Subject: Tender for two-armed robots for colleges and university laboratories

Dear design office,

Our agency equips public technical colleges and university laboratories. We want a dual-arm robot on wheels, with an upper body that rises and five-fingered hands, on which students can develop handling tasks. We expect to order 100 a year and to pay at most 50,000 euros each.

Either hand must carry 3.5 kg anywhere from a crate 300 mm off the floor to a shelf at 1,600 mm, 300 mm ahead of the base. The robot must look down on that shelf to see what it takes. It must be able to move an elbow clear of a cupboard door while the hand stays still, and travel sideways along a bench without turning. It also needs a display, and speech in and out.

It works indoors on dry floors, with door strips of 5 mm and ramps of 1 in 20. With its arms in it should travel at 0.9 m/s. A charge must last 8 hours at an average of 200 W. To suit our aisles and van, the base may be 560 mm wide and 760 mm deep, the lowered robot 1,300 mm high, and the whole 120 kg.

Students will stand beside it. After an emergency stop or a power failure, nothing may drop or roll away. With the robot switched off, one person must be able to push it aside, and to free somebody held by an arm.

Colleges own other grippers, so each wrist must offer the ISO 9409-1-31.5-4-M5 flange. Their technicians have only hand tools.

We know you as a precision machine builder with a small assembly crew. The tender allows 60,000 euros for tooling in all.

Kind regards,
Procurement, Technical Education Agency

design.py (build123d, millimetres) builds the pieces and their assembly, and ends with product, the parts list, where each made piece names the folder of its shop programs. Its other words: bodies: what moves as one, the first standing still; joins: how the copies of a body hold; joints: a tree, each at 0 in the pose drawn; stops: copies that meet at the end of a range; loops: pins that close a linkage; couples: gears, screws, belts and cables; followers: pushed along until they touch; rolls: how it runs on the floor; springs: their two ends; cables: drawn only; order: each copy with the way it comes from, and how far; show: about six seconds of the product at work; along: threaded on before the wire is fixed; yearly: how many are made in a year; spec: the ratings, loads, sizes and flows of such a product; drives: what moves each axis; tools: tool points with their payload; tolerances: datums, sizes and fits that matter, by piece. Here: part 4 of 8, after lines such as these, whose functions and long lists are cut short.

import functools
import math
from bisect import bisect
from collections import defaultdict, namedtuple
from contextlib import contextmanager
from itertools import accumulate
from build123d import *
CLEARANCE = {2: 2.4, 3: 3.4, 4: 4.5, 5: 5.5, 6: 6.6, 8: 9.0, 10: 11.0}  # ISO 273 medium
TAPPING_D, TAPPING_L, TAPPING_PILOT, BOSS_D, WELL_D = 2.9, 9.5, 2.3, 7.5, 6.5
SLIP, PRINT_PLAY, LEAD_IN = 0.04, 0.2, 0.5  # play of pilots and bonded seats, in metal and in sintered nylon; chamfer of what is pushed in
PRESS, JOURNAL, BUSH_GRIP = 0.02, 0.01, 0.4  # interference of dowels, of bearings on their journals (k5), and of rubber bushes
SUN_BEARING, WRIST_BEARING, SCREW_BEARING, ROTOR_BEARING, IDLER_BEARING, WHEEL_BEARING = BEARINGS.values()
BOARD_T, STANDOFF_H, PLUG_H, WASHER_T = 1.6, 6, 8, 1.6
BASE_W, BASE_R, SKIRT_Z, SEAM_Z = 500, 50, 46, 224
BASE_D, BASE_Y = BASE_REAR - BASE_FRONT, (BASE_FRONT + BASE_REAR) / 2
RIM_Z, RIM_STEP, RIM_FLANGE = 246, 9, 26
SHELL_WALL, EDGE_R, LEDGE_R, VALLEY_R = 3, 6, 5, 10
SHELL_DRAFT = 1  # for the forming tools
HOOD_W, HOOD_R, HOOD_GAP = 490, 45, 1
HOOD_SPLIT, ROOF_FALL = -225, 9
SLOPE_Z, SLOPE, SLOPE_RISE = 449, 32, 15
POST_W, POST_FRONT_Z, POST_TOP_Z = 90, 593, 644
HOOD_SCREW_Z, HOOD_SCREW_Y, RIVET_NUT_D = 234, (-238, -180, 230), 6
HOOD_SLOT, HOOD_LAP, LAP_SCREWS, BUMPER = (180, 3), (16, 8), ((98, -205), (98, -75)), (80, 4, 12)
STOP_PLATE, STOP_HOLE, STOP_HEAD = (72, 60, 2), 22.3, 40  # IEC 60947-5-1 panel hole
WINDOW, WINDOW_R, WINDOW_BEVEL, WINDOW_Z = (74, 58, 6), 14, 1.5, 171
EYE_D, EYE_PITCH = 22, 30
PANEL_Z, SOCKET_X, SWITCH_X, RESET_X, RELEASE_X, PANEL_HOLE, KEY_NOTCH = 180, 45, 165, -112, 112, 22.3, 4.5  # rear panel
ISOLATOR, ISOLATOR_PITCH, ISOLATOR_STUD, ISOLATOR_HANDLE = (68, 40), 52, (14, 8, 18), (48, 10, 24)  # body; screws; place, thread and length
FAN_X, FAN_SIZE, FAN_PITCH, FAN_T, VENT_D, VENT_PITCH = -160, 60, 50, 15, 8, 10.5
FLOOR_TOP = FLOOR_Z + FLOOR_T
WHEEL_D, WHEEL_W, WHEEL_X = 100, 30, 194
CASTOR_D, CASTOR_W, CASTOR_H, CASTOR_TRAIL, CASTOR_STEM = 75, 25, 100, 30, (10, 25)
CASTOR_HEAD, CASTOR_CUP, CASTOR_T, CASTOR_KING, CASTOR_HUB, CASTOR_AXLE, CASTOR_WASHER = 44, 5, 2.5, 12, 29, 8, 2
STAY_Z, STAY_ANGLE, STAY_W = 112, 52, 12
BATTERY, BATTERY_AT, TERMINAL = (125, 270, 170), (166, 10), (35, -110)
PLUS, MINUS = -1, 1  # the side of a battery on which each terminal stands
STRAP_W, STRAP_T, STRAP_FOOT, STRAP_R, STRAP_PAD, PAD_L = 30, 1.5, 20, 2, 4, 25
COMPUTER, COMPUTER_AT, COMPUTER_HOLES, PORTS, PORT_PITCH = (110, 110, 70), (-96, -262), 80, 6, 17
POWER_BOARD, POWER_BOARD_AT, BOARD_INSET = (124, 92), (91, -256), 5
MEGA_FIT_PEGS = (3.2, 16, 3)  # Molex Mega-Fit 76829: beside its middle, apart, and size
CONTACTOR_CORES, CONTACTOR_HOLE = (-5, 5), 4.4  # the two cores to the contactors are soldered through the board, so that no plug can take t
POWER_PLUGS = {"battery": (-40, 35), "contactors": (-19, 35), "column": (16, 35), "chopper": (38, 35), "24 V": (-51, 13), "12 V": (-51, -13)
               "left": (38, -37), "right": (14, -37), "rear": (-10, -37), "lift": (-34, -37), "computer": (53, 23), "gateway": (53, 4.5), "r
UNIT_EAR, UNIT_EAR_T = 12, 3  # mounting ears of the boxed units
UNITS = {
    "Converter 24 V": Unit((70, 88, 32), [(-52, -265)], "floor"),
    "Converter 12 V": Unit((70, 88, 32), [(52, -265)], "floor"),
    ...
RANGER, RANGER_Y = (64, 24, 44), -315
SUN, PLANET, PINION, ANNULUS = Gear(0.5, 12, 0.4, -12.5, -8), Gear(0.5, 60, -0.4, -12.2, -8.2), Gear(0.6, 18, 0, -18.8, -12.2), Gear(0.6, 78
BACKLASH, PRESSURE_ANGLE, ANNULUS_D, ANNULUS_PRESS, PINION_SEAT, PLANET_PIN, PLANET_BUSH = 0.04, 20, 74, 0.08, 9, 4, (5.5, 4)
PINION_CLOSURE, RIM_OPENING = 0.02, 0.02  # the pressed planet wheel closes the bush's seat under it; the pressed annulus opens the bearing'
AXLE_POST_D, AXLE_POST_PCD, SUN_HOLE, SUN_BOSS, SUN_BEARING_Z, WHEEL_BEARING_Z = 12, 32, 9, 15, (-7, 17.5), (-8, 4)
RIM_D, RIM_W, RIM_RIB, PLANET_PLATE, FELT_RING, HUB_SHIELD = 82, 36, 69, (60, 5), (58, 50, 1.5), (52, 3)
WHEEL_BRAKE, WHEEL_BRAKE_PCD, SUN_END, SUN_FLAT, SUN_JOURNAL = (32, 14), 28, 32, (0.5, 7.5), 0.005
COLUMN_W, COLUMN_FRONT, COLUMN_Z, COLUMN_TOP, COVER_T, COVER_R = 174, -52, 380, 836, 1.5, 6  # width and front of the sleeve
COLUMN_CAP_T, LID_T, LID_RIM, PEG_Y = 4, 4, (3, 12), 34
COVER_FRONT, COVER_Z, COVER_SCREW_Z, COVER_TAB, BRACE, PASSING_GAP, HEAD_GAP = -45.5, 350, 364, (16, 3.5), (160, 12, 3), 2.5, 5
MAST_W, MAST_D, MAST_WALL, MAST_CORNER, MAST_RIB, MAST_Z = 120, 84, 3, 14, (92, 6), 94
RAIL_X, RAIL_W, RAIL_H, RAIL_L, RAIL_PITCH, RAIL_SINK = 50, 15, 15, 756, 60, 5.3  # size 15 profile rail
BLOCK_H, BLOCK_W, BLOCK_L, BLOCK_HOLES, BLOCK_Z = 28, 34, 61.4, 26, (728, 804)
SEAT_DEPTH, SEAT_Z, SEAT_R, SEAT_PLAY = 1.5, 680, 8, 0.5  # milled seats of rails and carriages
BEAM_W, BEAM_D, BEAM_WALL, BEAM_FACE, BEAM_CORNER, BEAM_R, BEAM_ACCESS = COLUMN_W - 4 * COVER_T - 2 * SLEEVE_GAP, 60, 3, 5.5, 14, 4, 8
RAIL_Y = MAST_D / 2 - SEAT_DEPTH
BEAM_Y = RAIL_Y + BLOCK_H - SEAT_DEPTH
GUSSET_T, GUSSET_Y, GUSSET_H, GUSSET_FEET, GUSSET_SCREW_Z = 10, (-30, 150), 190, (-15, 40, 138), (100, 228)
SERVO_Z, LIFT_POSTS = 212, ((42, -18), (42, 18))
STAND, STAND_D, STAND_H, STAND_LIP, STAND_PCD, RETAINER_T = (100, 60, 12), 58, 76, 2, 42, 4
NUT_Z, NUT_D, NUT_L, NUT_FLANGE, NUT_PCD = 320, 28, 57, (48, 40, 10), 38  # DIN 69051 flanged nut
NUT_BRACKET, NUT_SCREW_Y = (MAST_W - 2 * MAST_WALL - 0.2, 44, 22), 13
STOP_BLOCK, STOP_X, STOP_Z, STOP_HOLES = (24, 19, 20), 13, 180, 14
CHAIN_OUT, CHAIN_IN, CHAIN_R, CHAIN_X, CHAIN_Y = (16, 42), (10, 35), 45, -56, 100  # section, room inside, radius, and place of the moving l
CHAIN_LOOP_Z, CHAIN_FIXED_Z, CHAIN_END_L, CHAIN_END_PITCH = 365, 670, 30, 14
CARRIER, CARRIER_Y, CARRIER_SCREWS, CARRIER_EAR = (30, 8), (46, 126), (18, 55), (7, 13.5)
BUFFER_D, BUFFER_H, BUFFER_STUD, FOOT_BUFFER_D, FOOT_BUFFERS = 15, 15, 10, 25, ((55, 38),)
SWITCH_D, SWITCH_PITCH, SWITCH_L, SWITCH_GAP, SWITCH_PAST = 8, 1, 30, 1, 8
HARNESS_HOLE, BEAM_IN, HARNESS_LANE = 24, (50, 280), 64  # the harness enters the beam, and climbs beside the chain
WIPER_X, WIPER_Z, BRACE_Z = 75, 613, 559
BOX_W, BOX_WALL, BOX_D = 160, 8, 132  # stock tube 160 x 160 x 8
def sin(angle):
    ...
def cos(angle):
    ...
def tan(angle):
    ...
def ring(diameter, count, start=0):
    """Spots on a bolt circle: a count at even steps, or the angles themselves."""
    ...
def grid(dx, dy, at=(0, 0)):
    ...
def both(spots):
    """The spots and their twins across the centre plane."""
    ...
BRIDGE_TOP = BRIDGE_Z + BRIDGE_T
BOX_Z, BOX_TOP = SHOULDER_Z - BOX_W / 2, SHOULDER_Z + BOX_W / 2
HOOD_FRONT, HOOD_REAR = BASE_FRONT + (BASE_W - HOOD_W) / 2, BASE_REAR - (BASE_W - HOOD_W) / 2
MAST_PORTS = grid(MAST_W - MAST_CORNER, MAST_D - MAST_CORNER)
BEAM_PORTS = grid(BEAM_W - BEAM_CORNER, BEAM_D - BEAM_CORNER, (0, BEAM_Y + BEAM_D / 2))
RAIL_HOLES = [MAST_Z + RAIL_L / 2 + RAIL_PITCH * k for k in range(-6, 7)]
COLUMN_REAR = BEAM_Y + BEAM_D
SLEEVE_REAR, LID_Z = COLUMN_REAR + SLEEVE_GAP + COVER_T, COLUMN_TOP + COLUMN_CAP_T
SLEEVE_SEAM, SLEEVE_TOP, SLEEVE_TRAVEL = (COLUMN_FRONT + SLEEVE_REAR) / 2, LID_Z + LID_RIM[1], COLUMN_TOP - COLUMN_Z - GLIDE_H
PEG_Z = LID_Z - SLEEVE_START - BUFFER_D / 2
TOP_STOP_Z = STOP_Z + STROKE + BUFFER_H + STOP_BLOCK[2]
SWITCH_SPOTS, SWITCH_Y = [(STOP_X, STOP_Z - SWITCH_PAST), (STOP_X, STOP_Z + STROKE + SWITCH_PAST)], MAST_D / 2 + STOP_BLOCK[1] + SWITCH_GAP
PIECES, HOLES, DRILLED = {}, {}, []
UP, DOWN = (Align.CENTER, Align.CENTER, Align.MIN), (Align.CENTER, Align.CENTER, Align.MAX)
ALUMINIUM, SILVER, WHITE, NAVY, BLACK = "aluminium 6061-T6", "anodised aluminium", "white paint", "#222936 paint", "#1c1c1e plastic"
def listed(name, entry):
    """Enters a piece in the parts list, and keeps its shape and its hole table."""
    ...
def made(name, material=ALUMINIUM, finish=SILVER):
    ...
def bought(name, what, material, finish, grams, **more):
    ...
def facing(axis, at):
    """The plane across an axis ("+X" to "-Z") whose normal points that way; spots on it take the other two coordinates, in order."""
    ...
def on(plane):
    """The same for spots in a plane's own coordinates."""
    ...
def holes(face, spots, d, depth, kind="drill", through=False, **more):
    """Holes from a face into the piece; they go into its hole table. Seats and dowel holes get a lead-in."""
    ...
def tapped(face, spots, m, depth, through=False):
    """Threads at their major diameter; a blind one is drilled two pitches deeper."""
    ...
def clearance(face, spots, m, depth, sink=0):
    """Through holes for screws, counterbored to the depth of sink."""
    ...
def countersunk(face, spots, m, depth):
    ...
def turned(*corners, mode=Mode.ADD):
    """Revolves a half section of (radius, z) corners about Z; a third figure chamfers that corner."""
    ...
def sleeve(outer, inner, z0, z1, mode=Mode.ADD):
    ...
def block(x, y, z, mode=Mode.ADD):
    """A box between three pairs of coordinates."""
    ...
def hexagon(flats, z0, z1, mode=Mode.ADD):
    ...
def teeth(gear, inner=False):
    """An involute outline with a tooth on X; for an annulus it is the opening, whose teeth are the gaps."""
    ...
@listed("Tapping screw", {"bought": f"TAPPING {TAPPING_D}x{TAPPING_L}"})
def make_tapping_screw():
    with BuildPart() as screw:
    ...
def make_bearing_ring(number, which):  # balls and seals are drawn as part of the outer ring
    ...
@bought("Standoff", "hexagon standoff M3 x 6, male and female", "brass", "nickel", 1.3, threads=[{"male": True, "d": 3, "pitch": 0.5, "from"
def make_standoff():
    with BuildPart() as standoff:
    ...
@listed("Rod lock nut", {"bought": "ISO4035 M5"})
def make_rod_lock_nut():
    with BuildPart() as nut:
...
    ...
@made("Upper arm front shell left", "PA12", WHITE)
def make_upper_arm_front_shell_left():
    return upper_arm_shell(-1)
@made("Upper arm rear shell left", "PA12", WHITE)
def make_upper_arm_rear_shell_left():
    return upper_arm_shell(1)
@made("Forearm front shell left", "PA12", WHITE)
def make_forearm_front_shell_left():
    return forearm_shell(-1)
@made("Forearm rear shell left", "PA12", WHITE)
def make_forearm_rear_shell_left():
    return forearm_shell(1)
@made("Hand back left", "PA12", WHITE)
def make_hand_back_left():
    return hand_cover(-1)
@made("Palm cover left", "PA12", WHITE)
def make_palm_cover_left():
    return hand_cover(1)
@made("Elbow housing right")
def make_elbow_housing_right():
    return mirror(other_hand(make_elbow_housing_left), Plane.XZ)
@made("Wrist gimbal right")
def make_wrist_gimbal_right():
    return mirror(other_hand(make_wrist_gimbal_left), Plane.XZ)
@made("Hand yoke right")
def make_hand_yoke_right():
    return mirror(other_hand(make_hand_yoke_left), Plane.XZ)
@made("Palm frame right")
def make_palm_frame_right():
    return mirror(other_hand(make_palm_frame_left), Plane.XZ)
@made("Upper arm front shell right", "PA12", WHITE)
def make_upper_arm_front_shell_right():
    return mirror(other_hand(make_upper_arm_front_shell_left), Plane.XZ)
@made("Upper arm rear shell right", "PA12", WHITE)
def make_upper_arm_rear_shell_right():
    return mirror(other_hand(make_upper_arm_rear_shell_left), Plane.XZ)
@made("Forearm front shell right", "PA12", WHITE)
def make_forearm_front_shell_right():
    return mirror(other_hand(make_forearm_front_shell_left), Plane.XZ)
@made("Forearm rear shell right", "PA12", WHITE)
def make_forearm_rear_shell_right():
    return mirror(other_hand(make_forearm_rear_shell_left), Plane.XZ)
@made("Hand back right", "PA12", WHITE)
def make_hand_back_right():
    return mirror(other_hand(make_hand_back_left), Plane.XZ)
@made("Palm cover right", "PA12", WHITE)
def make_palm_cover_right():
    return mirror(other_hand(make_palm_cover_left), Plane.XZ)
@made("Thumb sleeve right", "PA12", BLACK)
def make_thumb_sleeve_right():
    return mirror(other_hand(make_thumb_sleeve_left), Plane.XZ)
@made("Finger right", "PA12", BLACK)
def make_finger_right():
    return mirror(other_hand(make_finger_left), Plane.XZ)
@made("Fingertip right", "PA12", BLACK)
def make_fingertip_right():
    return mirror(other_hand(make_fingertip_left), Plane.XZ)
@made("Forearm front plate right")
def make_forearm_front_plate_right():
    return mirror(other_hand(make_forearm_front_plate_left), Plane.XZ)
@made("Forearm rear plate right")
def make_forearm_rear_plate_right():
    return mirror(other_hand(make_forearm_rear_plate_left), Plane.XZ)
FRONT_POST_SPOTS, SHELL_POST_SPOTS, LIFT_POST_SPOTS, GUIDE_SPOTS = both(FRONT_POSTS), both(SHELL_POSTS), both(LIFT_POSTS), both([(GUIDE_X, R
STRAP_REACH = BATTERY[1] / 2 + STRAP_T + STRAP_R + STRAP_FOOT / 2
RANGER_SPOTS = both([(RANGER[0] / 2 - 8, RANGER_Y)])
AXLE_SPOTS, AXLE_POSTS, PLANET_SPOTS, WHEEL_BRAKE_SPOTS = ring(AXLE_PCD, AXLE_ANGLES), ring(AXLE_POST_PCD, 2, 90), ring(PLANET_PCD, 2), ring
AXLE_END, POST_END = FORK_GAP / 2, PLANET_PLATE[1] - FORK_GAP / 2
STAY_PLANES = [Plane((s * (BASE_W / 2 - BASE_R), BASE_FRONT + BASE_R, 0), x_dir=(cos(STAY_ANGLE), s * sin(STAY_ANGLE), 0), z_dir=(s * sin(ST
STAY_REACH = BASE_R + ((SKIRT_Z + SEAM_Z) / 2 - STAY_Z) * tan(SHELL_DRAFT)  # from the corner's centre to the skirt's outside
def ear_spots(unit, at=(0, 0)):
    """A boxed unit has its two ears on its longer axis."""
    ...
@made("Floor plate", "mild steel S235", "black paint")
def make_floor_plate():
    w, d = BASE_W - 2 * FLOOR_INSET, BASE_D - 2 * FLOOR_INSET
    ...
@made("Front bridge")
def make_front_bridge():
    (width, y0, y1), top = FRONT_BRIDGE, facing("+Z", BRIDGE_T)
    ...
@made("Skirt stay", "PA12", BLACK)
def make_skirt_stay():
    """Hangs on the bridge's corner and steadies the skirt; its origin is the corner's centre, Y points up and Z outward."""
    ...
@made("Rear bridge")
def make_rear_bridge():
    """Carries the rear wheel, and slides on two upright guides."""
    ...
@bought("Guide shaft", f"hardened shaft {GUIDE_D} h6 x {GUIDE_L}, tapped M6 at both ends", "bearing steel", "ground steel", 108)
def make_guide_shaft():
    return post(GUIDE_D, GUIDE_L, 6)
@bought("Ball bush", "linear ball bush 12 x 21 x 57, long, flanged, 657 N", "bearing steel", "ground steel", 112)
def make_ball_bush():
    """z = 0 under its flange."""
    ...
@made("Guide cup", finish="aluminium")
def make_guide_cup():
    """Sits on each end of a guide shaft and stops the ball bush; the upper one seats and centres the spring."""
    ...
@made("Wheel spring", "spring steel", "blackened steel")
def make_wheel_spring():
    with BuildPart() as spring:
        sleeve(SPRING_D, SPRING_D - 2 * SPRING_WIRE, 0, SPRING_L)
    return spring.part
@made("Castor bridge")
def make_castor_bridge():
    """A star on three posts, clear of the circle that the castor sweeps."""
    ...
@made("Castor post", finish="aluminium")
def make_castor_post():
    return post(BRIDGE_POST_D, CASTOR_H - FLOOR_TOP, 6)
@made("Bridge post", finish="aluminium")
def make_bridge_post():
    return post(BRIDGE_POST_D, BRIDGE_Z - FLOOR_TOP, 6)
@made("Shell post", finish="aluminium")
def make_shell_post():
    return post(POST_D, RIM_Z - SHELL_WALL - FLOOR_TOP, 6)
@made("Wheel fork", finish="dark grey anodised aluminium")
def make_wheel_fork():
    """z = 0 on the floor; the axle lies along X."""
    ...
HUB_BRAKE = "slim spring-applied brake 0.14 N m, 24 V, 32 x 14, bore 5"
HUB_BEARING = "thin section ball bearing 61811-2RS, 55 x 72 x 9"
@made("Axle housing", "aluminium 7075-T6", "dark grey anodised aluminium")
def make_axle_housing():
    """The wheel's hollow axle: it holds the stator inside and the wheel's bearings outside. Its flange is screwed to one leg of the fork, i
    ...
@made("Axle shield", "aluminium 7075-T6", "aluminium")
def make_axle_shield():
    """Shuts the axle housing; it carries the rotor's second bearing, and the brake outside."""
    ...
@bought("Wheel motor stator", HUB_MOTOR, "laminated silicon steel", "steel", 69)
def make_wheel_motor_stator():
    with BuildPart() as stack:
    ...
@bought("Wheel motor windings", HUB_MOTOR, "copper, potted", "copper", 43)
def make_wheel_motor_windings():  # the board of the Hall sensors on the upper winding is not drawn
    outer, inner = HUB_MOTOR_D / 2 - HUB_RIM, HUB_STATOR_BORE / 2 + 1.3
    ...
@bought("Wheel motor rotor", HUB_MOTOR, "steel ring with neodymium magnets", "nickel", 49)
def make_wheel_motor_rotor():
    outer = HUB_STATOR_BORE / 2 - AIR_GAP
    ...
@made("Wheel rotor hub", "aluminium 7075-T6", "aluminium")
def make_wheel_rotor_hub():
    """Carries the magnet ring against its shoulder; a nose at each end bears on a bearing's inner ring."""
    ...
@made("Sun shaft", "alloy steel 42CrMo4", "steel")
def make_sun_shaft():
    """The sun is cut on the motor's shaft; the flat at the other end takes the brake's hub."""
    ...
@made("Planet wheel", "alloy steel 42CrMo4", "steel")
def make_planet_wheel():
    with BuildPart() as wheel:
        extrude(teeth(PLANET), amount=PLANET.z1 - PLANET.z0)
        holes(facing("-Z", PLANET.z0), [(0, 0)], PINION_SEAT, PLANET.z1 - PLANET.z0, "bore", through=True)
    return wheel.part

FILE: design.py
@made("Planet pinion", "alloy steel 42CrMo4", "steel")
def make_planet_pinion():
    """The planet wheel is pressed on its seat, with a tooth of each in line. The bore under it is ground over size, and closes to the bush's seat."""
    seat = PINION_SEAT / 2 + PRESS
    with BuildPart() as pinion:
        extrude(teeth(PINION), amount=PINION.z1 - PINION.z0)
        turned((0, PLANET.z0), (seat, PLANET.z0), (seat, PLANET.z1, 0.3), (0, PLANET.z1))
        holes(facing("+Z", PLANET.z1), [(0, 0)], PLANET_BUSH[0], PLANET.z1 - PINION.z0, through=True)
        sleeve(PLANET_BUSH[0] + PINION_CLOSURE, 0, PLANET.z0, PLANET.z1, Mode.SUBTRACT)
    return pinion.part


@made("Annulus", "alloy steel 42CrMo4", "steel")
def make_annulus():
    r = (ANNULUS_D + ANNULUS_PRESS) / 2
    with BuildPart() as annulus:
        turned((0, ANNULUS.z0), (r, ANNULUS.z0, LEAD_IN), (r, ANNULUS.z1, LEAD_IN), (0, ANNULUS.z1))
        extrude(teeth(ANNULUS, inner=True), amount=ANNULUS.z1 - ANNULUS.z0, mode=Mode.SUBTRACT)
    return annulus.part


@made("Planet plate", finish="dark grey anodised aluminium")
def make_planet_plate():
    """Holds the outer ends of the planets' pins, and shuts the gear with its felt ring."""
    d, thick = PLANET_PLATE
    with BuildPart() as plate:
        Cylinder(d / 2, thick, align=UP)
        clearance(facing("+Z", thick), AXLE_POSTS, 4, thick)
        holes(facing("+Z", thick), PLANET_SPOTS, PLANET_PIN + SLIP / 2, thick, "ream", through=True)
    return plate.part


@bought("Felt ring", "felt sealing washer 58 x 50 x 1.5", "felt", "grey felt", 0.3)
def make_felt_ring():
    with BuildPart() as felt:
        sleeve(*FELT_RING[:2], 0, FELT_RING[2])
    return felt.part


@made("Wheel rim", finish="aluminium")
def make_wheel_rim():
    """A rib parts its two bearings; the annulus is pressed into one end, whose bearing seat is bored the tighter for it."""
    half, bevel, seat, rib = RIM_W / 2, (RIM_W - WHEEL_W) / 2, (WHEEL_BEARING.outer - PRESS) / 2, (WHEEL_BEARING_Z[0] + WHEEL_BEARING.width, WHEEL_BEARING_Z[1])
    gear_seat = seat - RIM_OPENING / 2
    with BuildPart() as rim:
        turned((ANNULUS_D / 2, -half, 0.3), (RIM_D / 2, -half, bevel - 1), (RIM_D / 2, half, bevel - 1), (seat, half, LEAD_IN), (seat, rib[1]), (RIM_RIB / 2, rib[1]), (RIM_RIB / 2, rib[0]), (gear_seat, rib[0]),
               (gear_seat, ANNULUS.z1, 0.3), (ANNULUS_D / 2, ANNULUS.z1))
    return rim.part


@bought("Wheel bearing outer ring", HUB_BEARING, "bearing steel", "bright steel", 50)
def make_wheel_bearing_outer_ring():
    return make_bearing_ring("6811", "outer")


@bought("Wheel bearing inner ring", HUB_BEARING, "bearing steel", "bright steel", 33)
def make_wheel_bearing_inner_ring():
    return make_bearing_ring("6811", "inner")


@bought("Wheel brake body", HUB_BRAKE, "mild steel S235", "zinc steel", 55)
def make_wheel_brake_body():
    """Falls in when the power goes. Through the gears the three hold 9.1 N m, as much as a slope of 10 degrees asks for; the front two slow the robot by 1.2 m/s2."""
    d, length = WHEEL_BRAKE
    with BuildPart() as brake:
        turned((0, length), (0, length - 4), (SUN_HOLE / 2, length - 4), (SUN_HOLE / 2, 0), (d / 2, 0, LEAD_IN), (d / 2, length, LEAD_IN))
        sleeve(WHEEL_BRAKE_PCD - 4, 0, 1.9, 3.6, Mode.SUBTRACT)  # room of the disc
        clearance(facing("+Z", length), WHEEL_BRAKE_SPOTS, 2, length, 1)
    return brake.part


@bought("Wheel brake disc", HUB_BRAKE, "steel hub, disc with linings", "black linings", 5)
def make_wheel_brake_disc():
    r = SUN_BEARING.bore / 2 + SLIP
    with BuildPart() as disc:
        sleeve(SUN_HOLE - 1, 0, 1, SUN_END - AXLE_END)
        sleeve(WHEEL_BRAKE_PCD - 5, 0, 2, 3.5)
        with BuildSketch():
            Circle(r)
            split(bisect_by=Plane.YZ.offset(r - SUN_FLAT[0]), keep=Keep.BOTTOM)
        extrude(amount=WHEEL_BRAKE[1], mode=Mode.SUBTRACT)
    return disc.part


@made("Tyre", "rubber NR", "grey rubber")
def make_tyre():
    with BuildPart() as tyre:
        sleeve(WHEEL_D, RIM_D, -WHEEL_W / 2, WHEEL_W / 2)
        fillet(tyre.edges().filter_by(GeomType.CIRCLE).group_by(SortBy.RADIUS)[-1], 8)
    return tyre.part


CASTOR = "swivel castor, stem or bolt hole 75 x 25, M10 x 25, 60 kg"
CASTOR_WHEEL = Plane((CASTOR_TRAIL, 0, CASTOR_D / 2 - CASTOR_H), x_dir=(1, 0, 0), z_dir=(0, -1, 0))


@bought("Castor case", CASTOR, "zinc steel", "blackened steel", 63, threads=[{"male": True, "d": 10, "pitch": 1.5, "from": [0, 0, 0], "to": [0, 0, CASTOR_STEM[1]]}])
def make_castor_case():
    """The swivel's fixed half, with stem and king pin; z = 0 on its seat."""
    (stem, length), under = CASTOR_STEM, -CASTOR_CUP - CASTOR_T - 0.4
    with BuildPart() as case:
        turned((0, under - 2), (CASTOR_KING / 2 + 2.5, under - 2), (CASTOR_KING / 2 + 2.5, under), (CASTOR_KING / 2, under), (CASTOR_KING / 2, -CASTOR_CUP), (CASTOR_HEAD / 2, -CASTOR_CUP),
               (CASTOR_HEAD / 2, 0, 1.5), (stem / 2, 0), (stem / 2, length, 1), (0, length))
    return case.part


@bought("Castor fork", CASTOR, "zinc steel", "blackened steel", 118)
def make_castor_fork():
    top, width, cheek = -CASTOR_CUP - 0.2, CASTOR_HUB + 2 * CASTOR_T, 0.7 * CASTOR_HEAD
    x, _, z = CASTOR_WHEEL.origin
    with BuildPart() as fork:
        with BuildSketch(Plane.XZ):
            Polygon((-cheek / 2, top), (x - CASTOR_AXLE, z - CASTOR_AXLE / 2), (x + CASTOR_AXLE, z + CASTOR_AXLE / 2), (cheek / 2, top), align=None)
            with Locations((x, z)):
                Circle(1.3 * CASTOR_AXLE)
        extrude(amount=width / 2, both=True)
        with Locations(CASTOR_WHEEL):
            Cylinder(0.85 * CASTOR_AXLE, width + 0.8 * CASTOR_AXLE)  # the axle's heads
        block((-CASTOR_D, CASTOR_D), (-CASTOR_HUB / 2, CASTOR_HUB / 2), (-CASTOR_H, top - CASTOR_T), Mode.SUBTRACT)
        with Locations(CASTOR_WHEEL):
            Cylinder(CASTOR_AXLE / 2, width)
        sleeve(CASTOR_HEAD, 0, top - CASTOR_T, top)
        holes(facing("+Z", top), [(0, 0)], CASTOR_KING + 0.2, CASTOR_T)
    return fork.part


@bought("Castor wheel", CASTOR, "rubber", "black rubber", 101)
def make_castor_wheel():
    with BuildPart() as wheel:
        with Locations(CASTOR_WHEEL):
            Cylinder(CASTOR_D / 2, CASTOR_W)
            fillet(wheel.edges().filter_by(GeomType.CIRCLE), CASTOR_W * 0.2)
            Cylinder(CASTOR_D * 0.37, CASTOR_W, mode=Mode.SUBTRACT)
            Cylinder(CASTOR_D * 0.37, CASTOR_W * 0.5)  # the web, set in from the tread
            Cylinder(CASTOR_AXLE * 1.15, CASTOR_HUB - 0.4)
            Cylinder(CASTOR_AXLE / 2 + 0.1, CASTOR_HUB, mode=Mode.SUBTRACT)
    return wheel.part


@listed("Castor washer", {"bought": "ISO7089 M10"})
def make_castor_washer():
    with BuildPart() as washer:
        sleeve(20, 10.5, 0, CASTOR_WASHER)
    return washer.part


@listed("Castor nut", {"bought": "ISO7040 M10"})
def make_castor_nut():
    with BuildPart() as nut:
        hexagon(16, 0, 8.4)
        turned((0, 8.4), (7.5, 8.4), (7.5, 11.4, 1), (0, 11.4))
        Hole(CASTOR_STEM[0] / 2)
    return nut.part


@bought("Battery", "lithium iron phosphate battery 48 V 20 Ah, 15 cells, 54 V when full, with protection and thermistor", "ABS", BLACK, 8500)
def make_battery():
    with BuildPart() as battery:
        Box(*BATTERY, align=UP)
        fillet(battery.edges(), 5)
        for pole, d in ((PLUS, 14), (MINUS, 12)):
            with Locations((pole * TERMINAL[0], TERMINAL[1], BATTERY[2])):
                Cylinder(d / 2, 6, align=UP)
        with Locations(*[(x, y, BATTERY[2]) for x, y in both([(STRAP_W / 2 + 2.2, 0)])]):
            Box(4, BATTERY[1] / 2, STRAP_PAD + 3, align=UP)  # the strap lies between these ribs
    return battery.part


@bought("Battery pad", "adhesive EPDM foam pad 30 x 25 x 6, squeezed to 4", "foam", "black rubber", 0.7)
def make_battery_pad():
    """Lies beside a bend of the strap, where this is stiff."""
    with BuildPart() as pad:
        Box(STRAP_W, PAD_L, STRAP_PAD, align=UP)
    return pad.part


@made("Battery strap", "galvanised steel DX51D", "zinc steel")
def make_battery_strap():
    half, top, end = BATTERY[1] / 2 + STRAP_T / 2, BATTERY[2] + STRAP_PAD + STRAP_T / 2, STRAP_REACH + STRAP_FOOT / 2
    with BuildPart() as strap:
        with BuildSketch(Plane.YZ):
            with BuildLine():
                FilletPolyline((-end, STRAP_T / 2), (-half, STRAP_T / 2), (-half, top), (half, top), (half, STRAP_T / 2), (end, STRAP_T / 2), radius=STRAP_R + STRAP_T / 2)
            trace(line_width=STRAP_T)
        extrude(amount=STRAP_W / 2, both=True)
        clearance(facing("+Z", STRAP_T), [(0, -STRAP_REACH), (0, STRAP_REACH)], 5, STRAP_T)
    return strap.part


def boxed_unit(name, fins=0):
    """A closed unit on two ears, with a terminal block at the top."""
    unit = UNITS[name]
    w, d, h = unit.size
    with BuildPart() as box:
        Box(w, d, h - 6, align=UP)
        fillet(box.edges().filter_by(Axis.Z), 3)
        block((-w / 3, w / 3), (d / 2 - 12, d / 2 - 2), (h - 6, h))
        for k in range(fins):
            x = (k - (fins - 1) / 2) * (w - 8) / (fins - 1)
            block((x - 1, x + 1), (2 - d / 2, d / 2 - 16), (h - 6, h))
        with Locations(*ear_spots(unit)):
            Box(UNIT_EAR + 1, UNIT_EAR + 1, UNIT_EAR_T, align=UP)
        clearance(facing("+Z", UNIT_EAR_T), ear_spots(unit), 4, UNIT_EAR_T)
    return box.part


@bought("Converter 24 V", "DC converter 48 V to 24 V, 10 A", "aluminium", "aluminium", 300)
def make_converter_24_v():
    return boxed_unit("Converter 24 V", 9)


@bought("Converter 12 V", "DC converter 48 V to 12 V, 12 A", "aluminium", "aluminium", 300)
def make_converter_12_v():
    return boxed_unit("Converter 12 V", 9)


@bought("Release converter", "DC converter 48 V to 24 V, 6 A for a minute, 2 A steadily, 2 mA idle, with input fuse 5 A", "aluminium", "aluminium", 90)
def make_release_converter():
    return boxed_unit("Release converter", 7)


@bought("Release battery", "standby battery 24 V 1.1 Ah, 6 A, 8 lithium iron phosphate cells, with protection, changeover and charger fed at 24 V", "ABS", BLACK, 400)
def make_release_battery():
    return boxed_unit("Release battery")


@bought("Contactor", "sealed DC contactor 60 A, coil 24 V with suppressor, mirror contact", "PBT", BLACK, 150)
def make_contactor():
    return boxed_unit("Contactor")


@bought("Main fuse", "bolt-down fuse 50 A 58 V in its holder", "PBT", BLACK, 40)
def make_main_fuse():
    return boxed_unit("Main fuse")


@bought("Precharge resistor", "wirewound resistor 10 ohm 50 W in an aluminium case", "aluminium", "aluminium", 35)
def make_precharge_resistor():
    return boxed_unit("Precharge resistor", 3)


@bought("Precharge relay", "timer relay 24 V, one contact 60 V 10 A at once and one after 0.5 s", "PC", "grey plastic", 70)
def make_precharge_relay():
    return boxed_unit("Precharge relay")


@bought("Brake chopper", "shunt regulator with its resistor, opens at 56 V, 100 W, 1.5 kW at peak", "aluminium", "aluminium", 350)
def make_brake_chopper():
    return boxed_unit("Brake chopper", 13)


@bought("Charge diode", "ideal diode module 80 V 20 A, with fuse 15 A", "aluminium", "aluminium", 70)
def make_charge_diode():
    return boxed_unit("Charge diode", 7)


@bought("Sound module", "USB sound module with 5 W amplifier and two microphone inputs", "aluminium", "black anodised aluminium", 30)
def make_sound_module():
    return boxed_unit("Sound module")


@bought("Safety relay", "two-channel safety relay 24 V 6 A, one contact at once and three after 1.5 s, reset input with feedback loop", "PC", "yellow plastic", 190)
def make_safety_relay():
    return boxed_unit("Safety relay")


@bought("Bus gateway", "Ethernet switch and gateway to three terminated CAN buses, four switch inputs, 12 V", "aluminium", "grey paint", 180)
def make_bus_gateway():
    return boxed_unit("Bus gateway")


@bought("Wheel driver", "miniature servo drive for brushless motors, 60 V, 7 A, 14 A at peak, Hall inputs, brake output, CAN", "aluminium", "black anodised aluminium", 50)
def make_wheel_driver():
    return boxed_unit("Wheel driver", 6)


@bought("Inertial unit", "six-axis inertial sensor module, USB", "aluminium", "orange anodised aluminium", 25)
def make_inertial_unit():
    return boxed_unit("Inertial unit")


@bought("Computer", "embedded computer, 275 TOPS, 64 GB, 12 V 60 W, with fan", "aluminium", "grey anodised aluminium", 870)
def make_computer():
    w, d, h = COMPUTER
    with BuildPart() as computer:
        Box(w, d, h, align=UP)
        fillet(computer.edges().filter_by(Axis.Z), 4)
        with Locations((0, 0, h)), GridLocations(7, 1, 13, 1):
            Box(3, d - 16, 4, align=DOWN, mode=Mode.SUBTRACT)  # vents
        with Locations((0, d / 2, 12)), GridLocations(PORT_PITCH, 1, PORTS, 1):
            Box(PORT_PITCH - 4, 10, 9, mode=Mode.SUBTRACT)  # ports
        tapped(facing("-Z", 0), grid(COMPUTER_HOLES, COMPUTER_HOLES), 4, 10)
    return computer.part


@bought("Range sensor", "time-of-flight depth sensor, USB, 5 V", "aluminium", "black anodised aluminium", 90)
def make_range_sensor():
    with BuildPart() as sensor:
        Box(*RANGER, align=UP)
        with Locations(*map(facing("-Y", -RANGER[1] / 2), both([(EYE_PITCH / 2, WINDOW_Z - BRIDGE_TOP)]))):
            Cylinder(EYE_D / 2 - 3, 3, align=UP)
        tapped(facing("-Z", 0), [(x, 0) for x, _ in RANGER_SPOTS], 4, 10)
    return sensor.part


def plain_board(size):
    with BuildPart() as board:
        with BuildSketch():
            RectangleRounded(*size, 3)
            with Locations(*grid(*(v - 2 * BOARD_INSET for v in size))):
                Circle(1.6, mode=Mode.SUBTRACT)
        extrude(amount=BOARD_T)
    return board.part


@made("Power board", "FR4", "green")
def make_power_board():
    (x, y), (beside, apart, d) = POWER_PLUGS["12 V"], MEGA_FIT_PEGS
    with BuildPart() as board:
        add(plain_board(POWER_BOARD))
        holes(facing("+Z", BOARD_T), [(x - beside, y + side * apart / 2) for side in (1, -1)], d, BOARD_T, through=True)
        x, y = POWER_PLUGS["contactors"]
        holes(facing("+Z", BOARD_T), [(x + across, y) for across in CONTACTOR_CORES], CONTACTOR_HOLE, BOARD_T, through=True)
    return board.part


# ---------------------------------------------------------------- shells
def skirt(way, across, z):
    """The plane on the lower shell's drafted wall at that place; way is the wall's outward direction."""
    out, side = Vector(*way, 0), Vector(abs(way[1]), abs(way[0]), 0)
    reach = (BASE_W / 2 if way[0] else BASE_D / 2 + way[1] * BASE_Y) - (RIM_STEP + (z - SEAM_Z) * tan(SHELL_DRAFT) if z > SEAM_Z else (z - (SKIRT_Z + SEAM_Z) / 2) * tan(SHELL_DRAFT))
    return Plane(out * reach + side * across + Vector(0, 0, z), x_dir=side, z_dir=out * cos(SHELL_DRAFT) + Vector(0, 0, sin(SHELL_DRAFT)))


HOOD_SCREWS = [skirt((side, 0), y, HOOD_SCREW_Z) for y in HOOD_SCREW_Y for side in (1, -1)]
WINDOW_PLANE, FAN_PLANE = skirt((0, -1), 0, WINDOW_Z), skirt((0, 1), FAN_X, PANEL_Z)
PANEL_PLANES = [skirt((0, 1), x, PANEL_Z) for x in (SOCKET_X, SWITCH_X, RESET_X, RELEASE_X)]
ISOLATOR_SPOTS = grid(ISOLATOR_PITCH, ISOLATOR_PITCH)
STOP_PLANE = Plane((0, HOOD_FRONT + (POST_TOP_Z - POST_FRONT_Z) / 2, (POST_TOP_Z + POST_FRONT_Z) / 2 - 1), x_dir=(1, 0, 0), z_dir=(0, -1, 1)).offset(sin(45))


def lower_shell_form(wall, bottom):
    """The lower shell's outside, or its inside if the wall is given: a skirt, a ledge and a rim for the hoods."""
    with BuildPart() as form:
        for z0, z1, step, edge in ((bottom, SEAM_Z - wall, 0, LEDGE_R), (SEAM_Z - wall, RIM_Z - wall, RIM_STEP, EDGE_R)):
            less = wall + step + (z0 - (SEAM_Z if step else (SKIRT_Z + SEAM_Z) / 2)) * tan(SHELL_DRAFT)
            with BuildSketch(Plane.XY.offset(z0)), Locations((0, BASE_Y)):
                RectangleRounded(BASE_W - 2 * less, BASE_D - 2 * less, BASE_R - less + step)
            extrude(amount=z1 - z0, taper=SHELL_DRAFT)
            fillet(form.faces().sort_by(Axis.Z)[-1].edges(), edge - wall)
    return form.part


@made("Lower shell", "ABS", NAVY)
def make_lower_shell():
    with BuildPart() as shell:
        add(lower_shell_form(0, SKIRT_Z))
        fillet(shell.faces().filter_by(Plane.XY).sort_by(Axis.Z)[1].inner_wires()[0].edges(), 1.5 * HOOD_GAP)
        add(lower_shell_form(SHELL_WALL, SKIRT_Z - 1), mode=Mode.SUBTRACT)
        with BuildSketch(Plane.XY.offset(RIM_Z)):
            with Locations((0, BASE_Y)):
                RectangleRounded(BASE_W - 2 * (RIM_STEP + RIM_FLANGE), BASE_D - 2 * (RIM_STEP + RIM_FLANGE), BASE_R - RIM_FLANGE)
            with Locations((0, BATTERY_AT[1])):  # the batteries lift out here
                RectangleRounded(2 * BATTERY_AT[0] + BATTERY[0] + 4, BATTERY[1] + 4, 7)
        extrude(amount=-SHELL_WALL, mode=Mode.SUBTRACT)
        clearance(facing("+Z", RIM_Z), SHELL_POST_SPOTS, 6, SHELL_WALL)
        vents = [(i * VENT_PITCH, j * VENT_PITCH) for i in range(-2, 3) for j in range(-2, 3) if abs(i * j) < 4]
        bores = [*((plane, [(0, 0)], RIVET_NUT_D) for plane in HOOD_SCREWS), *((plane, [(0, RESET_THREAD / 2)], KEY_NOTCH) for plane in PANEL_PLANES[2:]),
                 *((plane, [(0, 0)], PANEL_HOLE) for plane in PANEL_PLANES),
                 (WINDOW_PLANE, both([(EYE_PITCH / 2, 0)]), EYE_D), (FAN_PLANE, vents, VENT_D), (FAN_PLANE, grid(FAN_PITCH, FAN_PITCH), CLEARANCE[3]), (PANEL_PLANES[1], ISOLATOR_SPOTS, CLEARANCE[4]),
                 *((plane.offset(STAY_REACH), [(0, STAY_Z)], CLEARANCE[3]) for plane in STAY_PLANES)]
        for plane, spots, d in bores:
            holes(on(plane.offset(0.1)), spots, d, SHELL_WALL + 0.5, through=True)
    return shell.part


def hood_section(y, wall, bottom, lean, roof_z, rise):
    """The right half of a hood's outline across Y: foot, eave, and where the slope ends at the post."""
    side = lambda z: HOOD_W / 2 - lean - (z - SEAM_Z) * tan(SHELL_DRAFT)
    slope = lambda x: roof_z - (x - POST_W / 2) * tan(SLOPE) - wall * math.hypot(1, tan(SLOPE), tan(rise))
    eave = slope(side(slope(side(slope(side(SEAM_Z))))))
    return [(side(bottom), bottom), (side(eave), eave), (POST_W / 2 - lean, slope(POST_W / 2 - lean))]


def front_hood_form(wall, bottom, back):
    with BuildPart() as form:
        for y in (HOOD_FRONT + wall, back):
            lean = (HOOD_SCREW_Y[0] - y) * tan(SHELL_DRAFT) + wall
            half = [*hood_section(y, wall, bottom, lean, SLOPE_Z + (y - HOOD_FRONT) * tan(SLOPE_RISE), SLOPE_RISE), (POST_W / 2 - lean, POST_TOP_Z - lean)]
            with BuildSketch(Plane.XZ.offset(-y)):
                Polygon(*half, *((-x, z) for x, z in half[::-1]), align=None)
        loft(ruled=True)
        split(bisect_by=STOP_PLANE.offset(-wall), keep=Keep.BOTTOM)
        fillet([e for e in form.edges() if abs(e.center().X) > HOOD_W / 2 - HOOD_R and abs(e.center().Y - HOOD_FRONT - wall) < 0.01], HOOD_R - wall)
        valley = lambda e: abs(e.center().X) < POST_W and e.bounding_box().size.Y > POST_W and e.center().Z < POST_FRONT_Z
        fillet(form.edges().filter_by(valley), VALLEY_R + wall)
        fillet([e for e in form.edges() if e.center().Y < back - 1 and e.bounding_box().min.Z > RIM_Z and not valley(e)], EDGE_R - wall)
    return form.part


@made("Front hood", "ABS", NAVY)
def make_front_hood():
    with BuildPart() as hood:
        add(front_hood_form(0, SEAM_Z + HOOD_GAP, HOOD_SPLIT))
        add(front_hood_form(SHELL_WALL, SEAM_Z - 1, HOOD_SPLIT + 1), mode=Mode.SUBTRACT)
        holes(on(STOP_PLANE), [(0, 0)], STOP_HOLE, SHELL_WALL + 0.5, through=True)
        for plane in HOOD_SCREWS[:2]:
            clearance(on(plane.offset(HOOD_GAP + SHELL_WALL + 0.2)), [(0, 0)], 4, SHELL_WALL + 0.5)
    return hood.part


RIDGE_Z = SLOPE_Z + (HOOD_SPLIT - HOOD_FRONT) * tan(SLOPE_RISE)
FALL = Vector(0, 1, -tan(ROOF_FALL))


def roof(x, y):
    """The plane on the rear hood's roof at that place."""
    beside = max(0, abs(x) - POST_W / 2)
    return Plane((x, y, RIDGE_Z - beside * tan(SLOPE) - (y - HOOD_SPLIT) * tan(ROOF_FALL)), z_dir=(math.copysign(tan(SLOPE), x) * bool(beside), tan(ROOF_FALL), 1))


LAP_PLANES = [roof(*spot) for spot in both(LAP_SCREWS)]


def rear_hood_form(wall, bottom, front):
    """Drafted walls under a hipped roof that falls to the rear."""
    with BuildPart() as form:
        with BuildSketch(Plane.XY.offset(bottom)):
            with Locations((0, BASE_Y)):
                less = wall + (bottom - SEAM_Z) * tan(SHELL_DRAFT)
                RectangleRounded(HOOD_W - 2 * less, HOOD_REAR - HOOD_FRONT - 2 * less, HOOD_R - less)
        extrude(amount=RIDGE_Z + 1 - bottom, taper=SHELL_DRAFT)
        split(bisect_by=Plane((0, front, 0), z_dir=(0, 1, 0)))
        for side in (-1, 0, 1):
            split(bisect_by=roof(side * POST_W, HOOD_SPLIT).offset(-wall), keep=Keep.BOTTOM)
        fillet([e for e in form.edges() if e.center().Y > front + 1 and e.bounding_box().min.Z > RIM_Z], EDGE_R - wall)
    return form.part


@made("Rear hood", "ABS", NAVY)
def make_rear_hood():
    with BuildPart() as hood:
        add(rear_hood_form(0, SEAM_Z + HOOD_GAP, HOOD_SPLIT + HOOD_GAP))
        add(rear_hood_form(SHELL_WALL, SEAM_Z - 1, HOOD_SPLIT), mode=Mode.SUBTRACT)
        with BuildSketch(Plane.XY.offset(RIM_Z)):  # open to the front, so that the hood draws off past the column
            with Locations((0, SLEEVE_REAR + HOOD_SLOT[1])):
                RectangleRounded(HOOD_SLOT[0], BASE_D, 9, align=(Align.CENTER, Align.MAX))
        extrude(amount=RIDGE_Z, mode=Mode.SUBTRACT)
        for plane in HOOD_SCREWS[2:]:
            clearance(on(plane.offset(HOOD_GAP + SHELL_WALL + 0.2)), [(0, 0)], 4, SHELL_WALL + 0.5)
        for plane in LAP_PLANES:
            clearance(on(plane), [(0, 0)], 3, SHELL_WALL)
    return hood.part


@made("Hood insert", "PA12", NAVY)
def make_hood_insert():
    """Closes the rear hood's slot ahead of the column; its bumper backs the post against a blow on the stop button."""
    front, edge, (lap, thick) = HOOD_SPLIT + HOOD_GAP, (HOOD_SLOT[0] - HOOD_GAP) / 2, HOOD_LAP
    under = lambda x, depth: (x, roof(x, front).origin.Z - depth / roof(x, front).z_dir.Z)
    half = [under(POST_W / 2, 0), under(edge, 0), under(edge, SHELL_WALL), under(edge + lap, SHELL_WALL), under(edge + lap, SHELL_WALL + thick),
            under(edge - lap / 2, SHELL_WALL + thick), under(edge - lap, SHELL_WALL), under(POST_W / 2 - 1, SHELL_WALL)]
    with BuildPart() as insert:
        with BuildSketch(Plane.XZ.offset(-front)):
            Polygon(*half[::-1], *((-x, z) for x, z in half), align=None)
        extrude(amount=(COLUMN_FRONT - HOOD_SLOT[1] - front) * FALL.length, dir=FALL)
        block((-BUMPER[0] / 2, BUMPER[0] / 2), (HOOD_SPLIT + PRINT_PLAY, front + BUMPER[1]), (RIDGE_Z - SHELL_WALL, RIDGE_Z + BUMPER[2]))
        for plane in LAP_PLANES:
            holes(on(plane.offset(-SHELL_WALL)), [(0, 0)], TAPPING_PILOT, thick, through=True)
    return insert.part


POST_BACK = (POST_W - 2 * SHELL_WALL + 0.2, POST_TOP_Z - SHELL_WALL - RIDGE_Z + 2)


@made("Post back", "ABS", NAVY)
def make_post_back():
    with BuildPart() as plate:
        with BuildSketch():
            RectangleRounded(*POST_BACK, EDGE_R - SHELL_WALL)
        extrude(amount=SHELL_WALL)
    return plate.part


@made("Stop plate", "acrylic", "white plastic")
def make_stop_plate():
    with BuildPart() as plate:
        with BuildSketch():
            RectangleRounded(*STOP_PLATE[:2], 2)
            Circle(STOP_HOLE / 2, mode=Mode.SUBTRACT)
        extrude(amount=STOP_PLATE[2])
    return plate.part


@made("Sensor window", "acrylic", "#101012 plastic")
def make_sensor_window():
    """Black to the eye, clear to infrared."""
    with BuildPart() as window:
        with BuildSketch():
            RectangleRounded(*WINDOW[:2], WINDOW_R)
        extrude(amount=WINDOW[2])
        chamfer(window.faces().sort_by(Axis.Z)[-1].edges(), WINDOW_BEVEL)
    return window.part


STOP_BUTTON = "low-profile emergency stop button, 22 mm hole, 40 mm head, twist release, 2 NC"

PANEL_THREAD = [{"male": True, "d": 22, "pitch": 1.5, "from": [0, 0, 0], "to": [0, 0, -16]}]


def panel_barrel(collar, high, behind):
    turned((0, high), (collar / 2, high, 1), (collar / 2, 0), (11, 0), (11, -16), (10, -16), (10, -behind), (0, -behind))


@bought("Stop button body", STOP_BUTTON, "PA6", "yellow plastic", 38, threads=PANEL_THREAD)
def make_stop_button_body():
    with BuildPart() as body:
        panel_barrel(29, 4, 44)
        turned((0, -10), (8, -10), (8, -8), (7, -8), (7, 4), (0, 4), mode=Mode.SUBTRACT)  # holds the head's stem
    return body.part


@bought("Stop button head", STOP_BUTTON, "PA6", "#d8322a plastic", 12)
def make_stop_button_head():  # like the main switch's handle it is drawn at rest, without its travel
    with BuildPart() as head:
        turned((0, -10), (8, -10), (8, -8), (7, -8), (7, 4), (12, 4), (13, 10), (STOP_HEAD / 2, 13), (STOP_HEAD / 2, 19, 1.5), (STOP_HEAD / 4, 20.5), (0, 21))
    return head.part


@bought("Panel nut", "panel nut M22 x 1.5", "PA6", BLACK, 3, threads=[{"male": False, "d": 22, "pitch": 1.5, "from": [0, 0, 0], "to": [0, 0, -6]}])
def make_panel_nut():
    with BuildPart() as nut:
        hexagon(27, -6, 0)
        Hole(11)
    return nut.part


MAIN_SWITCH = "battery disconnect switch 80 V DC, 125 A, flange 68 x 68, two M8 studs, with lockable handle"


@bought("Main switch", MAIN_SWITCH, "PA6-GF30", BLACK, 220)
def make_main_switch():
    """z = 0 on the inside of the panel, which its neck passes."""
    (wide, deep), (x, stud, length) = ISOLATOR, ISOLATOR_STUD
    with BuildPart() as switch:
        with BuildSketch():
            RectangleRounded(wide, wide, 8)
        extrude(amount=-deep)
        turned((ISOLATOR_HANDLE[1] / 2, 0), (11, 0), (11, SHELL_WALL + 3, LEAD_IN), (ISOLATOR_HANDLE[1] / 2, SHELL_WALL + 3))
        with Locations(*[(*spot, -deep) for spot in both([(x, 0)])]):
            Cylinder(stud / 2, length, align=DOWN)
        block((-1, 1), (-wide / 4, wide / 4), (-deep - length, -deep))  # a rib parts the lugs
        tapped(facing("+Z", 0), ISOLATOR_SPOTS, 4, 10)  # brass inserts
    return switch.part


@bought("Main switch handle", MAIN_SWITCH, "PA6", "#d8322a plastic", 25)
def make_main_switch_handle():
    (across, stem, high), foot = ISOLATOR_HANDLE, SHELL_WALL + 3
    with BuildPart() as handle:
        turned((0, 0), (stem / 2, 0, LEAD_IN), (stem / 2, foot), (across / 2, foot), (across / 2, foot + 5, 1.5), (0, foot + 5))
        with BuildSketch(Plane.XY.offset(foot)):
            SlotOverall(across - 4, stem)
        extrude(amount=high - foot)
    return handle.part


RESET = "industrial push button 22 mm, momentary, flush, 1 NO"
RESET_BEZEL = 29.5  # bezel diameter
RESET_BEZEL_H = 11  # bezel height
RESET_THREAD = 22  # barrel thread, major diameter
RESET_BUTTON = 22.5  # button diameter
RESET_RAISE = 0  # button's top above the bezel
RESET_TRAVEL = 4  # button travel
RESET_PANEL = 2  # panel thickness for which the nut is drawn
RESET_BLOCKS = [-10]  # x of each contact block's middle
RESET_BLOCK_L = 40  # contact block length, along y
RESET_DEPTH = 52  # depth behind the panel's front


@bought("Reset barrel", RESET, "PA66", BLACK, 12, threads=[{"male": True, "d": 22, "pitch": 1.5, "from": [0, 0, -1], "to": [0, 0, -14]}])
def make_reset_barrel():
    with BuildPart() as barrel:
        with Locations((0, 0, RESET_BEZEL_H / 2)):
            Cylinder(RESET_BEZEL / 2, RESET_BEZEL_H)
        chamfer(barrel.edges().sort_by(Axis.Z)[-1], 2.2)
        with Locations((0, 0, -9)):
            Cylinder(RESET_THREAD / 2, 18)
        with Locations((0, 0, 1)):
            Cylinder(RESET_BUTTON / 2 + 0.15, 20, align=(Align.CENTER, Align.CENTER, Align.MIN), mode=Mode.SUBTRACT)
        with Locations((0, RESET_THREAD / 2, -0.8)):
            Box(3, 2.4, 1.6)  # key for the notch in the panel
    return barrel.part


@bought("Reset button", RESET, "PC", "#2456a8 plastic", 2.5)
def make_reset_button():
    with BuildPart() as button:
        with Locations((0, 0, 1.2 + RESET_TRAVEL)):
            Cylinder(RESET_BUTTON / 2, RESET_BEZEL_H + RESET_RAISE - 1.2 - RESET_TRAVEL, align=(Align.CENTER, Align.CENTER, Align.MIN))
        fillet(button.edges().sort_by(Axis.Z)[-1], 0.8)
    return button.part


@bought("Reset nut", RESET, "PA66", "grey plastic", 3, threads=[{"male": False, "d": 22, "pitch": 1.5, "from": [0, 0, -2], "to": [0, 0, -7]}])
def make_reset_nut():
    with BuildPart() as nut:
        with BuildSketch(Plane.XY.offset(-RESET_PANEL)):
            Circle(14)
            with PolarLocations(14, 12):
                Circle(1, mode=Mode.SUBTRACT)  # grips for the ring spanner
            Circle(RESET_THREAD / 2 + 0.05, mode=Mode.SUBTRACT)
        extrude(amount=-5)
    return nut.part


@bought("Reset blocks", RESET, "PA66", "grey plastic", 19)
def make_reset_blocks():
    with BuildPart() as blocks:
        with BuildSketch(Plane.XY.offset(-14)):
            RectangleRounded(30, RESET_BLOCK_L, 2)  # collar that clips on the barrel
        extrude(amount=-10)
        with Locations((0, 0, -14)):
            Cylinder(RESET_THREAD / 2 + 0.05, 8, mode=Mode.SUBTRACT)
        with Locations(*[(x, 0, -12 - RESET_DEPTH / 2) for x in RESET_BLOCKS]):
            Box(9.6, RESET_BLOCK_L - 2, RESET_DEPTH - 24)
        with Locations(*[(x, s * (RESET_BLOCK_L / 2 - 6), -RESET_DEPTH) for x in RESET_BLOCKS for s in (-1, 1)]):
            Cylinder(3.3, 8, mode=Mode.SUBTRACT)  # terminal screws
        with Locations(*[(x, s * (RESET_BLOCK_L / 2 - 6), -RESET_DEPTH + 3) for x in RESET_BLOCKS for s in (-1, 1)]):
            Cylinder(2.8, 2.4)
            Box(6, 0.8, 1.2, align=(Align.CENTER, Align.CENTER, Align.MAX), mode=Mode.SUBTRACT)
    return blocks.part


RELEASE = "industrial push button 22 mm, latching, flush, 1 NO"


@bought("Release barrel", RELEASE, "PA66", BLACK, 12, threads=PIECES["Reset barrel"]["threads"])
def make_release_barrel():
    return make_reset_barrel()


@bought("Release button", RELEASE, "PC", "white plastic", 2.5)
def make_release_button():
    return make_reset_button()


@bought("Release nut", RELEASE, "PA66", "grey plastic", 3, threads=PIECES["Reset nut"]["threads"])
def make_release_nut():
    return make_reset_nut()


@bought("Release blocks", RELEASE, "PA66", "grey plastic", 19)
def make_release_blocks():
    return make_reset_blocks()


@bought("Charge socket", "keyed touch-proof panel socket 22 mm, two female contacts 60 V 20 A and a pilot contact", "PA6", BLACK, 25, threads=PANEL_THREAD)
def make_charge_socket():
    with BuildPart() as socket:
        panel_barrel(30, 4, 24)
        sleeve(18, 15.5, -8, 4, Mode.SUBTRACT)
        holes(facing("+Z", 4), ring(9, 3), 2.6, 14)  # the contacts lie deep in these
    return socket.part


@bought("Fan", "fan 24 V 2 W, 60 x 15, with threaded inserts", "PBT", BLACK, 45)
def make_fan():  # frame and impeller are drawn as one
    with BuildPart() as fan:
        with BuildSketch():
            RectangleRounded(FAN_SIZE, FAN_SIZE, 4)
            Circle(FAN_SIZE / 2 - 2, mode=Mode.SUBTRACT)
            Circle(FAN_SIZE / 5)
            with PolarLocations(FAN_SIZE / 3, 7):
                Rectangle(FAN_SIZE / 3, 3)
        extrude(amount=-FAN_T)
        tapped(facing("+Z", 0), grid(FAN_PITCH, FAN_PITCH), 3, 8)
    return fan.part


# ================================================================ lift
BLOCK_SPOTS = [(x, z) for side in (1, -1) for at in BLOCK_Z for x, z in grid(BLOCK_HOLES, BLOCK_HOLES, (side * RAIL_X, at))]
GUSSET_SCREWS = [(y, z) for y in sorted({y for _, y in BEAM_PORTS}) for z in GUSSET_SCREW_Z]
COVER_SCREWS, TAB_Y = [(BEAM_Y + BEAM_CORNER - BEAM_R, COVER_SCREW_Z), (COLUMN_REAR - BEAM_CORNER + BEAM_R, COVER_SCREW_Z)], BEAM_Y + BEAM_D / 2
NUT_SCREWS = [(side * NUT_SCREW_Y, NUT_Z + NUT_BRACKET[2] / 2) for side in (1, -1)]
SCREW_Z, STOP_THREAD = SERVO_Z + STAND_H, (0, STOP_BLOCK[1] - 5.5)
CHAIN_FIXED_X, CARRIER_Z = CHAIN_X + 2 * CHAIN_R, BOX_Z + BOX_WALL
CHAIN_SCREWS = [(CHAIN_FIXED_X, CHAIN_FIXED_Z + (CHAIN_END_L + side * CHAIN_END_PITCH) / 2) for side in (1, -1)]
CARRIER_SPOTS = [(CHAIN_X + side * CARRIER_SCREWS[0] / 2, CARRIER_SCREWS[1]) for side in (1, -1)]
CARRIER_EARS = [(CHAIN_X + side * CARRIER_EAR[1], CHAIN_Y) for side in (1, -1)]
BRACE_SPOTS = both([(WIPER_X, BRACE_Z)])
RAIL = "profile rail and carriage 15, standard, 756 long, 11.4 kN"
BALL_SCREW = "ball screw and nut 16 x 10, thread 688 long, 10.8 kN"
LIFT_SERVO = "servo motor 60 mm, 48 V 400 W, 1.27 N m, with brake 1.3 N m, driver and absolute encoder"


def stop_spots(x, z):
    return [(x - STOP_HOLES / 2, z), (x + STOP_HOLES / 2, z)]


def box_profile(w, d, wall, corner, thick, radius=1):
    """A hollow extrusion with solid corners; thick is the width and thickness of a heavier part of its +Y wall."""
    with BuildSketch() as hollow:
        Rectangle(w - 2 * wall, d - 2 * corner)
        Rectangle(w - 2 * corner, d - 2 * wall)
        with Locations((0, d / 2)):
            Rectangle(thick[0], 2 * thick[1], mode=Mode.SUBTRACT)
        fillet(hollow.vertices(), 1)
    with BuildSketch() as profile:
        RectangleRounded(w, d, radius)
        add(hollow.sketch, mode=Mode.SUBTRACT)
    return profile.sketch


def beam_profile():
    return Pos(0, BEAM_Y + BEAM_D / 2) * Rot(0, 0, 180) * box_profile(BEAM_W, BEAM_D, BEAM_WALL, BEAM_CORNER, (BEAM_W, BEAM_FACE), BEAM_R)


def mast_profile():
    return box_profile(MAST_W, MAST_D, MAST_WALL, MAST_CORNER, MAST_RIB)

@made("Column beam", "aluminium 6063-T6", WHITE)
def make_column_beam():
    """The carriages lie on two seats that are milled in one set-up; those on the left bear on their seat's shoulder."""
    front, rear = facing("-Y", BEAM_Y), facing("+Y", COLUMN_REAR)
    with BuildPart() as beam:
        extrude(Pos(0, 0, FLOOR_TOP) * beam_profile(), amount=COLUMN_TOP - FLOOR_TOP)
        with BuildSketch(Plane.XZ.offset(-BEAM_Y)):
            for side, play in ((1, 0), (-1, SEAT_PLAY)):
                with Locations((side * (RAIL_X - BLOCK_W / 2 - play + BEAM_W / 2), SEAT_Z)):
                    RectangleRounded(BEAM_W, COLUMN_TOP, SEAT_R, align=(Align.CENTER, Align.MIN))
        extrude(amount=-SEAT_DEPTH, mode=Mode.SUBTRACT)
        tapped(facing("-Z", FLOOR_TOP), BEAM_PORTS, 8, 20)
        tapped(facing("+Z", COLUMN_TOP), BEAM_PORTS, 4, 9)
        clearance(facing("-Y", BEAM_Y + SEAT_DEPTH), BLOCK_SPOTS, 4, BEAM_FACE - SEAT_DEPTH)
        holes(rear, BLOCK_SPOTS + SWITCH_SPOTS[:1], BEAM_ACCESS, BEAM_WALL, through=True)  # for the driver, and the limit switches' leads
        tapped(front, stop_spots(STOP_X, TOP_STOP_Z), 4, BEAM_FACE, through=True)
        holes(front, SWITCH_SPOTS, SWITCH_D, BEAM_FACE, "tap", True, pitch=SWITCH_PITCH)
        holes(rear, [BEAM_IN], HARNESS_HOLE, BEAM_WALL, through=True)
        countersunk(rear, CHAIN_SCREWS, 4, BEAM_WALL)
        for way, side in (("+X", 1), ("-X", -1)):
            flank = facing(way, side * BEAM_W / 2)
            tapped(flank, GUSSET_SCREWS, 5, 11)
            tapped(flank, COVER_SCREWS, 3, 8)
    return beam.part


@made("Mast", "aluminium 6063-T6")
def make_mast():
    """Each rail is pushed against the shoulder of its seat; both seats are milled in one set-up."""
    with BuildPart() as mast:
        extrude(Pos(0, 0, MAST_Z) * mast_profile(), amount=BOX_Z - MAST_Z)
        for side in (1, -1):
            block((side * (RAIL_X - RAIL_W / 2), side * MAST_W), (RAIL_Y, MAST_D), (MAST_Z, BOX_Z), Mode.SUBTRACT)
        tapped(facing("+Z", BOX_Z), MAST_PORTS, 6, 14)
        tapped(facing("+Y", RAIL_Y), both([(RAIL_X, z) for z in RAIL_HOLES]), 4, 9)
        tapped(facing("+Y", MAST_D / 2), stop_spots(STOP_X, STOP_Z), 4, MAST_RIB[1], through=True)
        for way, side in (("+X", 1), ("-X", -1)):
            clearance(facing(way, side * MAST_W / 2), NUT_SCREWS, 6, MAST_WALL)
            tapped(facing(way, side * MAST_W / 2), [(PEG_Y, PEG_Z)], 4, BUFFER_STUD + 1)
    return mast.part


@made("Gusset")
def make_gusset():
    """Lies along X, which is the robot's Y, with Y upward from the floor plate."""
    (y0, y1), toe = GUSSET_Y, 2 * GUSSET_T + 4
    with BuildPart() as gusset:
        with BuildSketch() as outline:
            Polygon((y0, 0), (y1, 0), (y1, toe), (COLUMN_REAR, GUSSET_H), (BEAM_Y - 4, GUSSET_H), (y0, toe), align=None)
            fillet(outline.vertices().filter_by(lambda v: v.Y > 0), 6)
        extrude(amount=GUSSET_T)
        clearance(facing("+Z", GUSSET_T), [(y, z - FLOOR_TOP) for y, z in GUSSET_SCREWS], 5, GUSSET_T)
        tapped(facing("-Y", 0), [(y, GUSSET_T / 2) for y in GUSSET_FEET], 6, 13)
    return gusset.part


def bent_channel(width, web, end, foot, top):
    """An upright U of sheet: its outside width, and the Y of its outer face and of its legs' ends."""
    x, y = (width - COVER_T) / 2, web + math.copysign(COVER_T / 2, end - web)
    with BuildPart() as channel:
        with BuildSketch(Plane.XY.offset(foot)):
            with BuildLine():
                FilletPolyline((-x, end), (-x, y), (x, y), (x, end), radius=COVER_R + COVER_T / 2)
            trace(line_width=COVER_T)
        extrude(amount=top - foot, dir=(0, 0, 1))
    return channel.part


@made("Column cover", "aluminium 5052-H32", WHITE)
def make_column_cover():
    """The fixed stage; it shows when the sleeve has risen. It is screwed on below the sleeve, and its two tabs stand in the cap."""
    width = BEAM_W + 2 * COVER_T
    with BuildPart() as cover:
        add(bent_channel(width, COVER_FRONT, COLUMN_REAR - BEAM_R, COVER_Z, COLUMN_TOP))
        for way, side in (("+X", 1), ("-X", -1)):
            block((side * BEAM_W / 2, side * width / 2), (TAB_Y - COVER_TAB[0] / 2, TAB_Y + COVER_TAB[0] / 2), (COLUMN_TOP, COLUMN_TOP + COVER_TAB[1]))
            clearance(facing(way, side * width / 2), COVER_SCREWS, 3, COVER_T)
    return cover.part


@made("Sleeve front", "aluminium 5052-H32", WHITE)
def make_sleeve_front():
    """Is welded to the rear half; together they are the middle stage, which sinks by its own 17 N alone."""
    with BuildPart() as half:
        add(bent_channel(COLUMN_W, COLUMN_FRONT, SLEEVE_SEAM, COLUMN_Z, SLEEVE_TOP))
        clearance(facing("-Y", COLUMN_FRONT), BRACE_SPOTS, 3, COVER_T)
    return half.part


@made("Sleeve rear", "aluminium 5052-H32", WHITE)
def make_sleeve_rear():
    return bent_channel(COLUMN_W, SLEEVE_REAR, SLEEVE_SEAM, COLUMN_Z, SLEEVE_TOP)


def sleeve_bore(less):
    """The section inside the sleeve."""
    with BuildSketch() as bore, Locations((0, SLEEVE_SEAM)):
        RectangleRounded(COLUMN_W - 2 * (COVER_T + less), SLEEVE_REAR - COLUMN_FRONT - 2 * (COVER_T + less), COVER_R - less)
    return bore.sketch


def moving_parts(mast_gap):
    """What rises through the column's top: the mast with that gap, its rails and the energy chain."""
    with BuildSketch() as section:
        Rectangle(MAST_W + 2 * mast_gap, MAST_D + 2 * mast_gap)
        with Locations(*both([(RAIL_X, RAIL_Y + RAIL_H / 2)])):
            Rectangle(RAIL_W + 2 * PASSING_GAP, RAIL_H + 2 * PASSING_GAP)
        with Locations((CHAIN_X, CHAIN_Y)):
            Rectangle(*(v + 2 * PASSING_GAP for v in CHAIN_OUT))
    return section.sketch
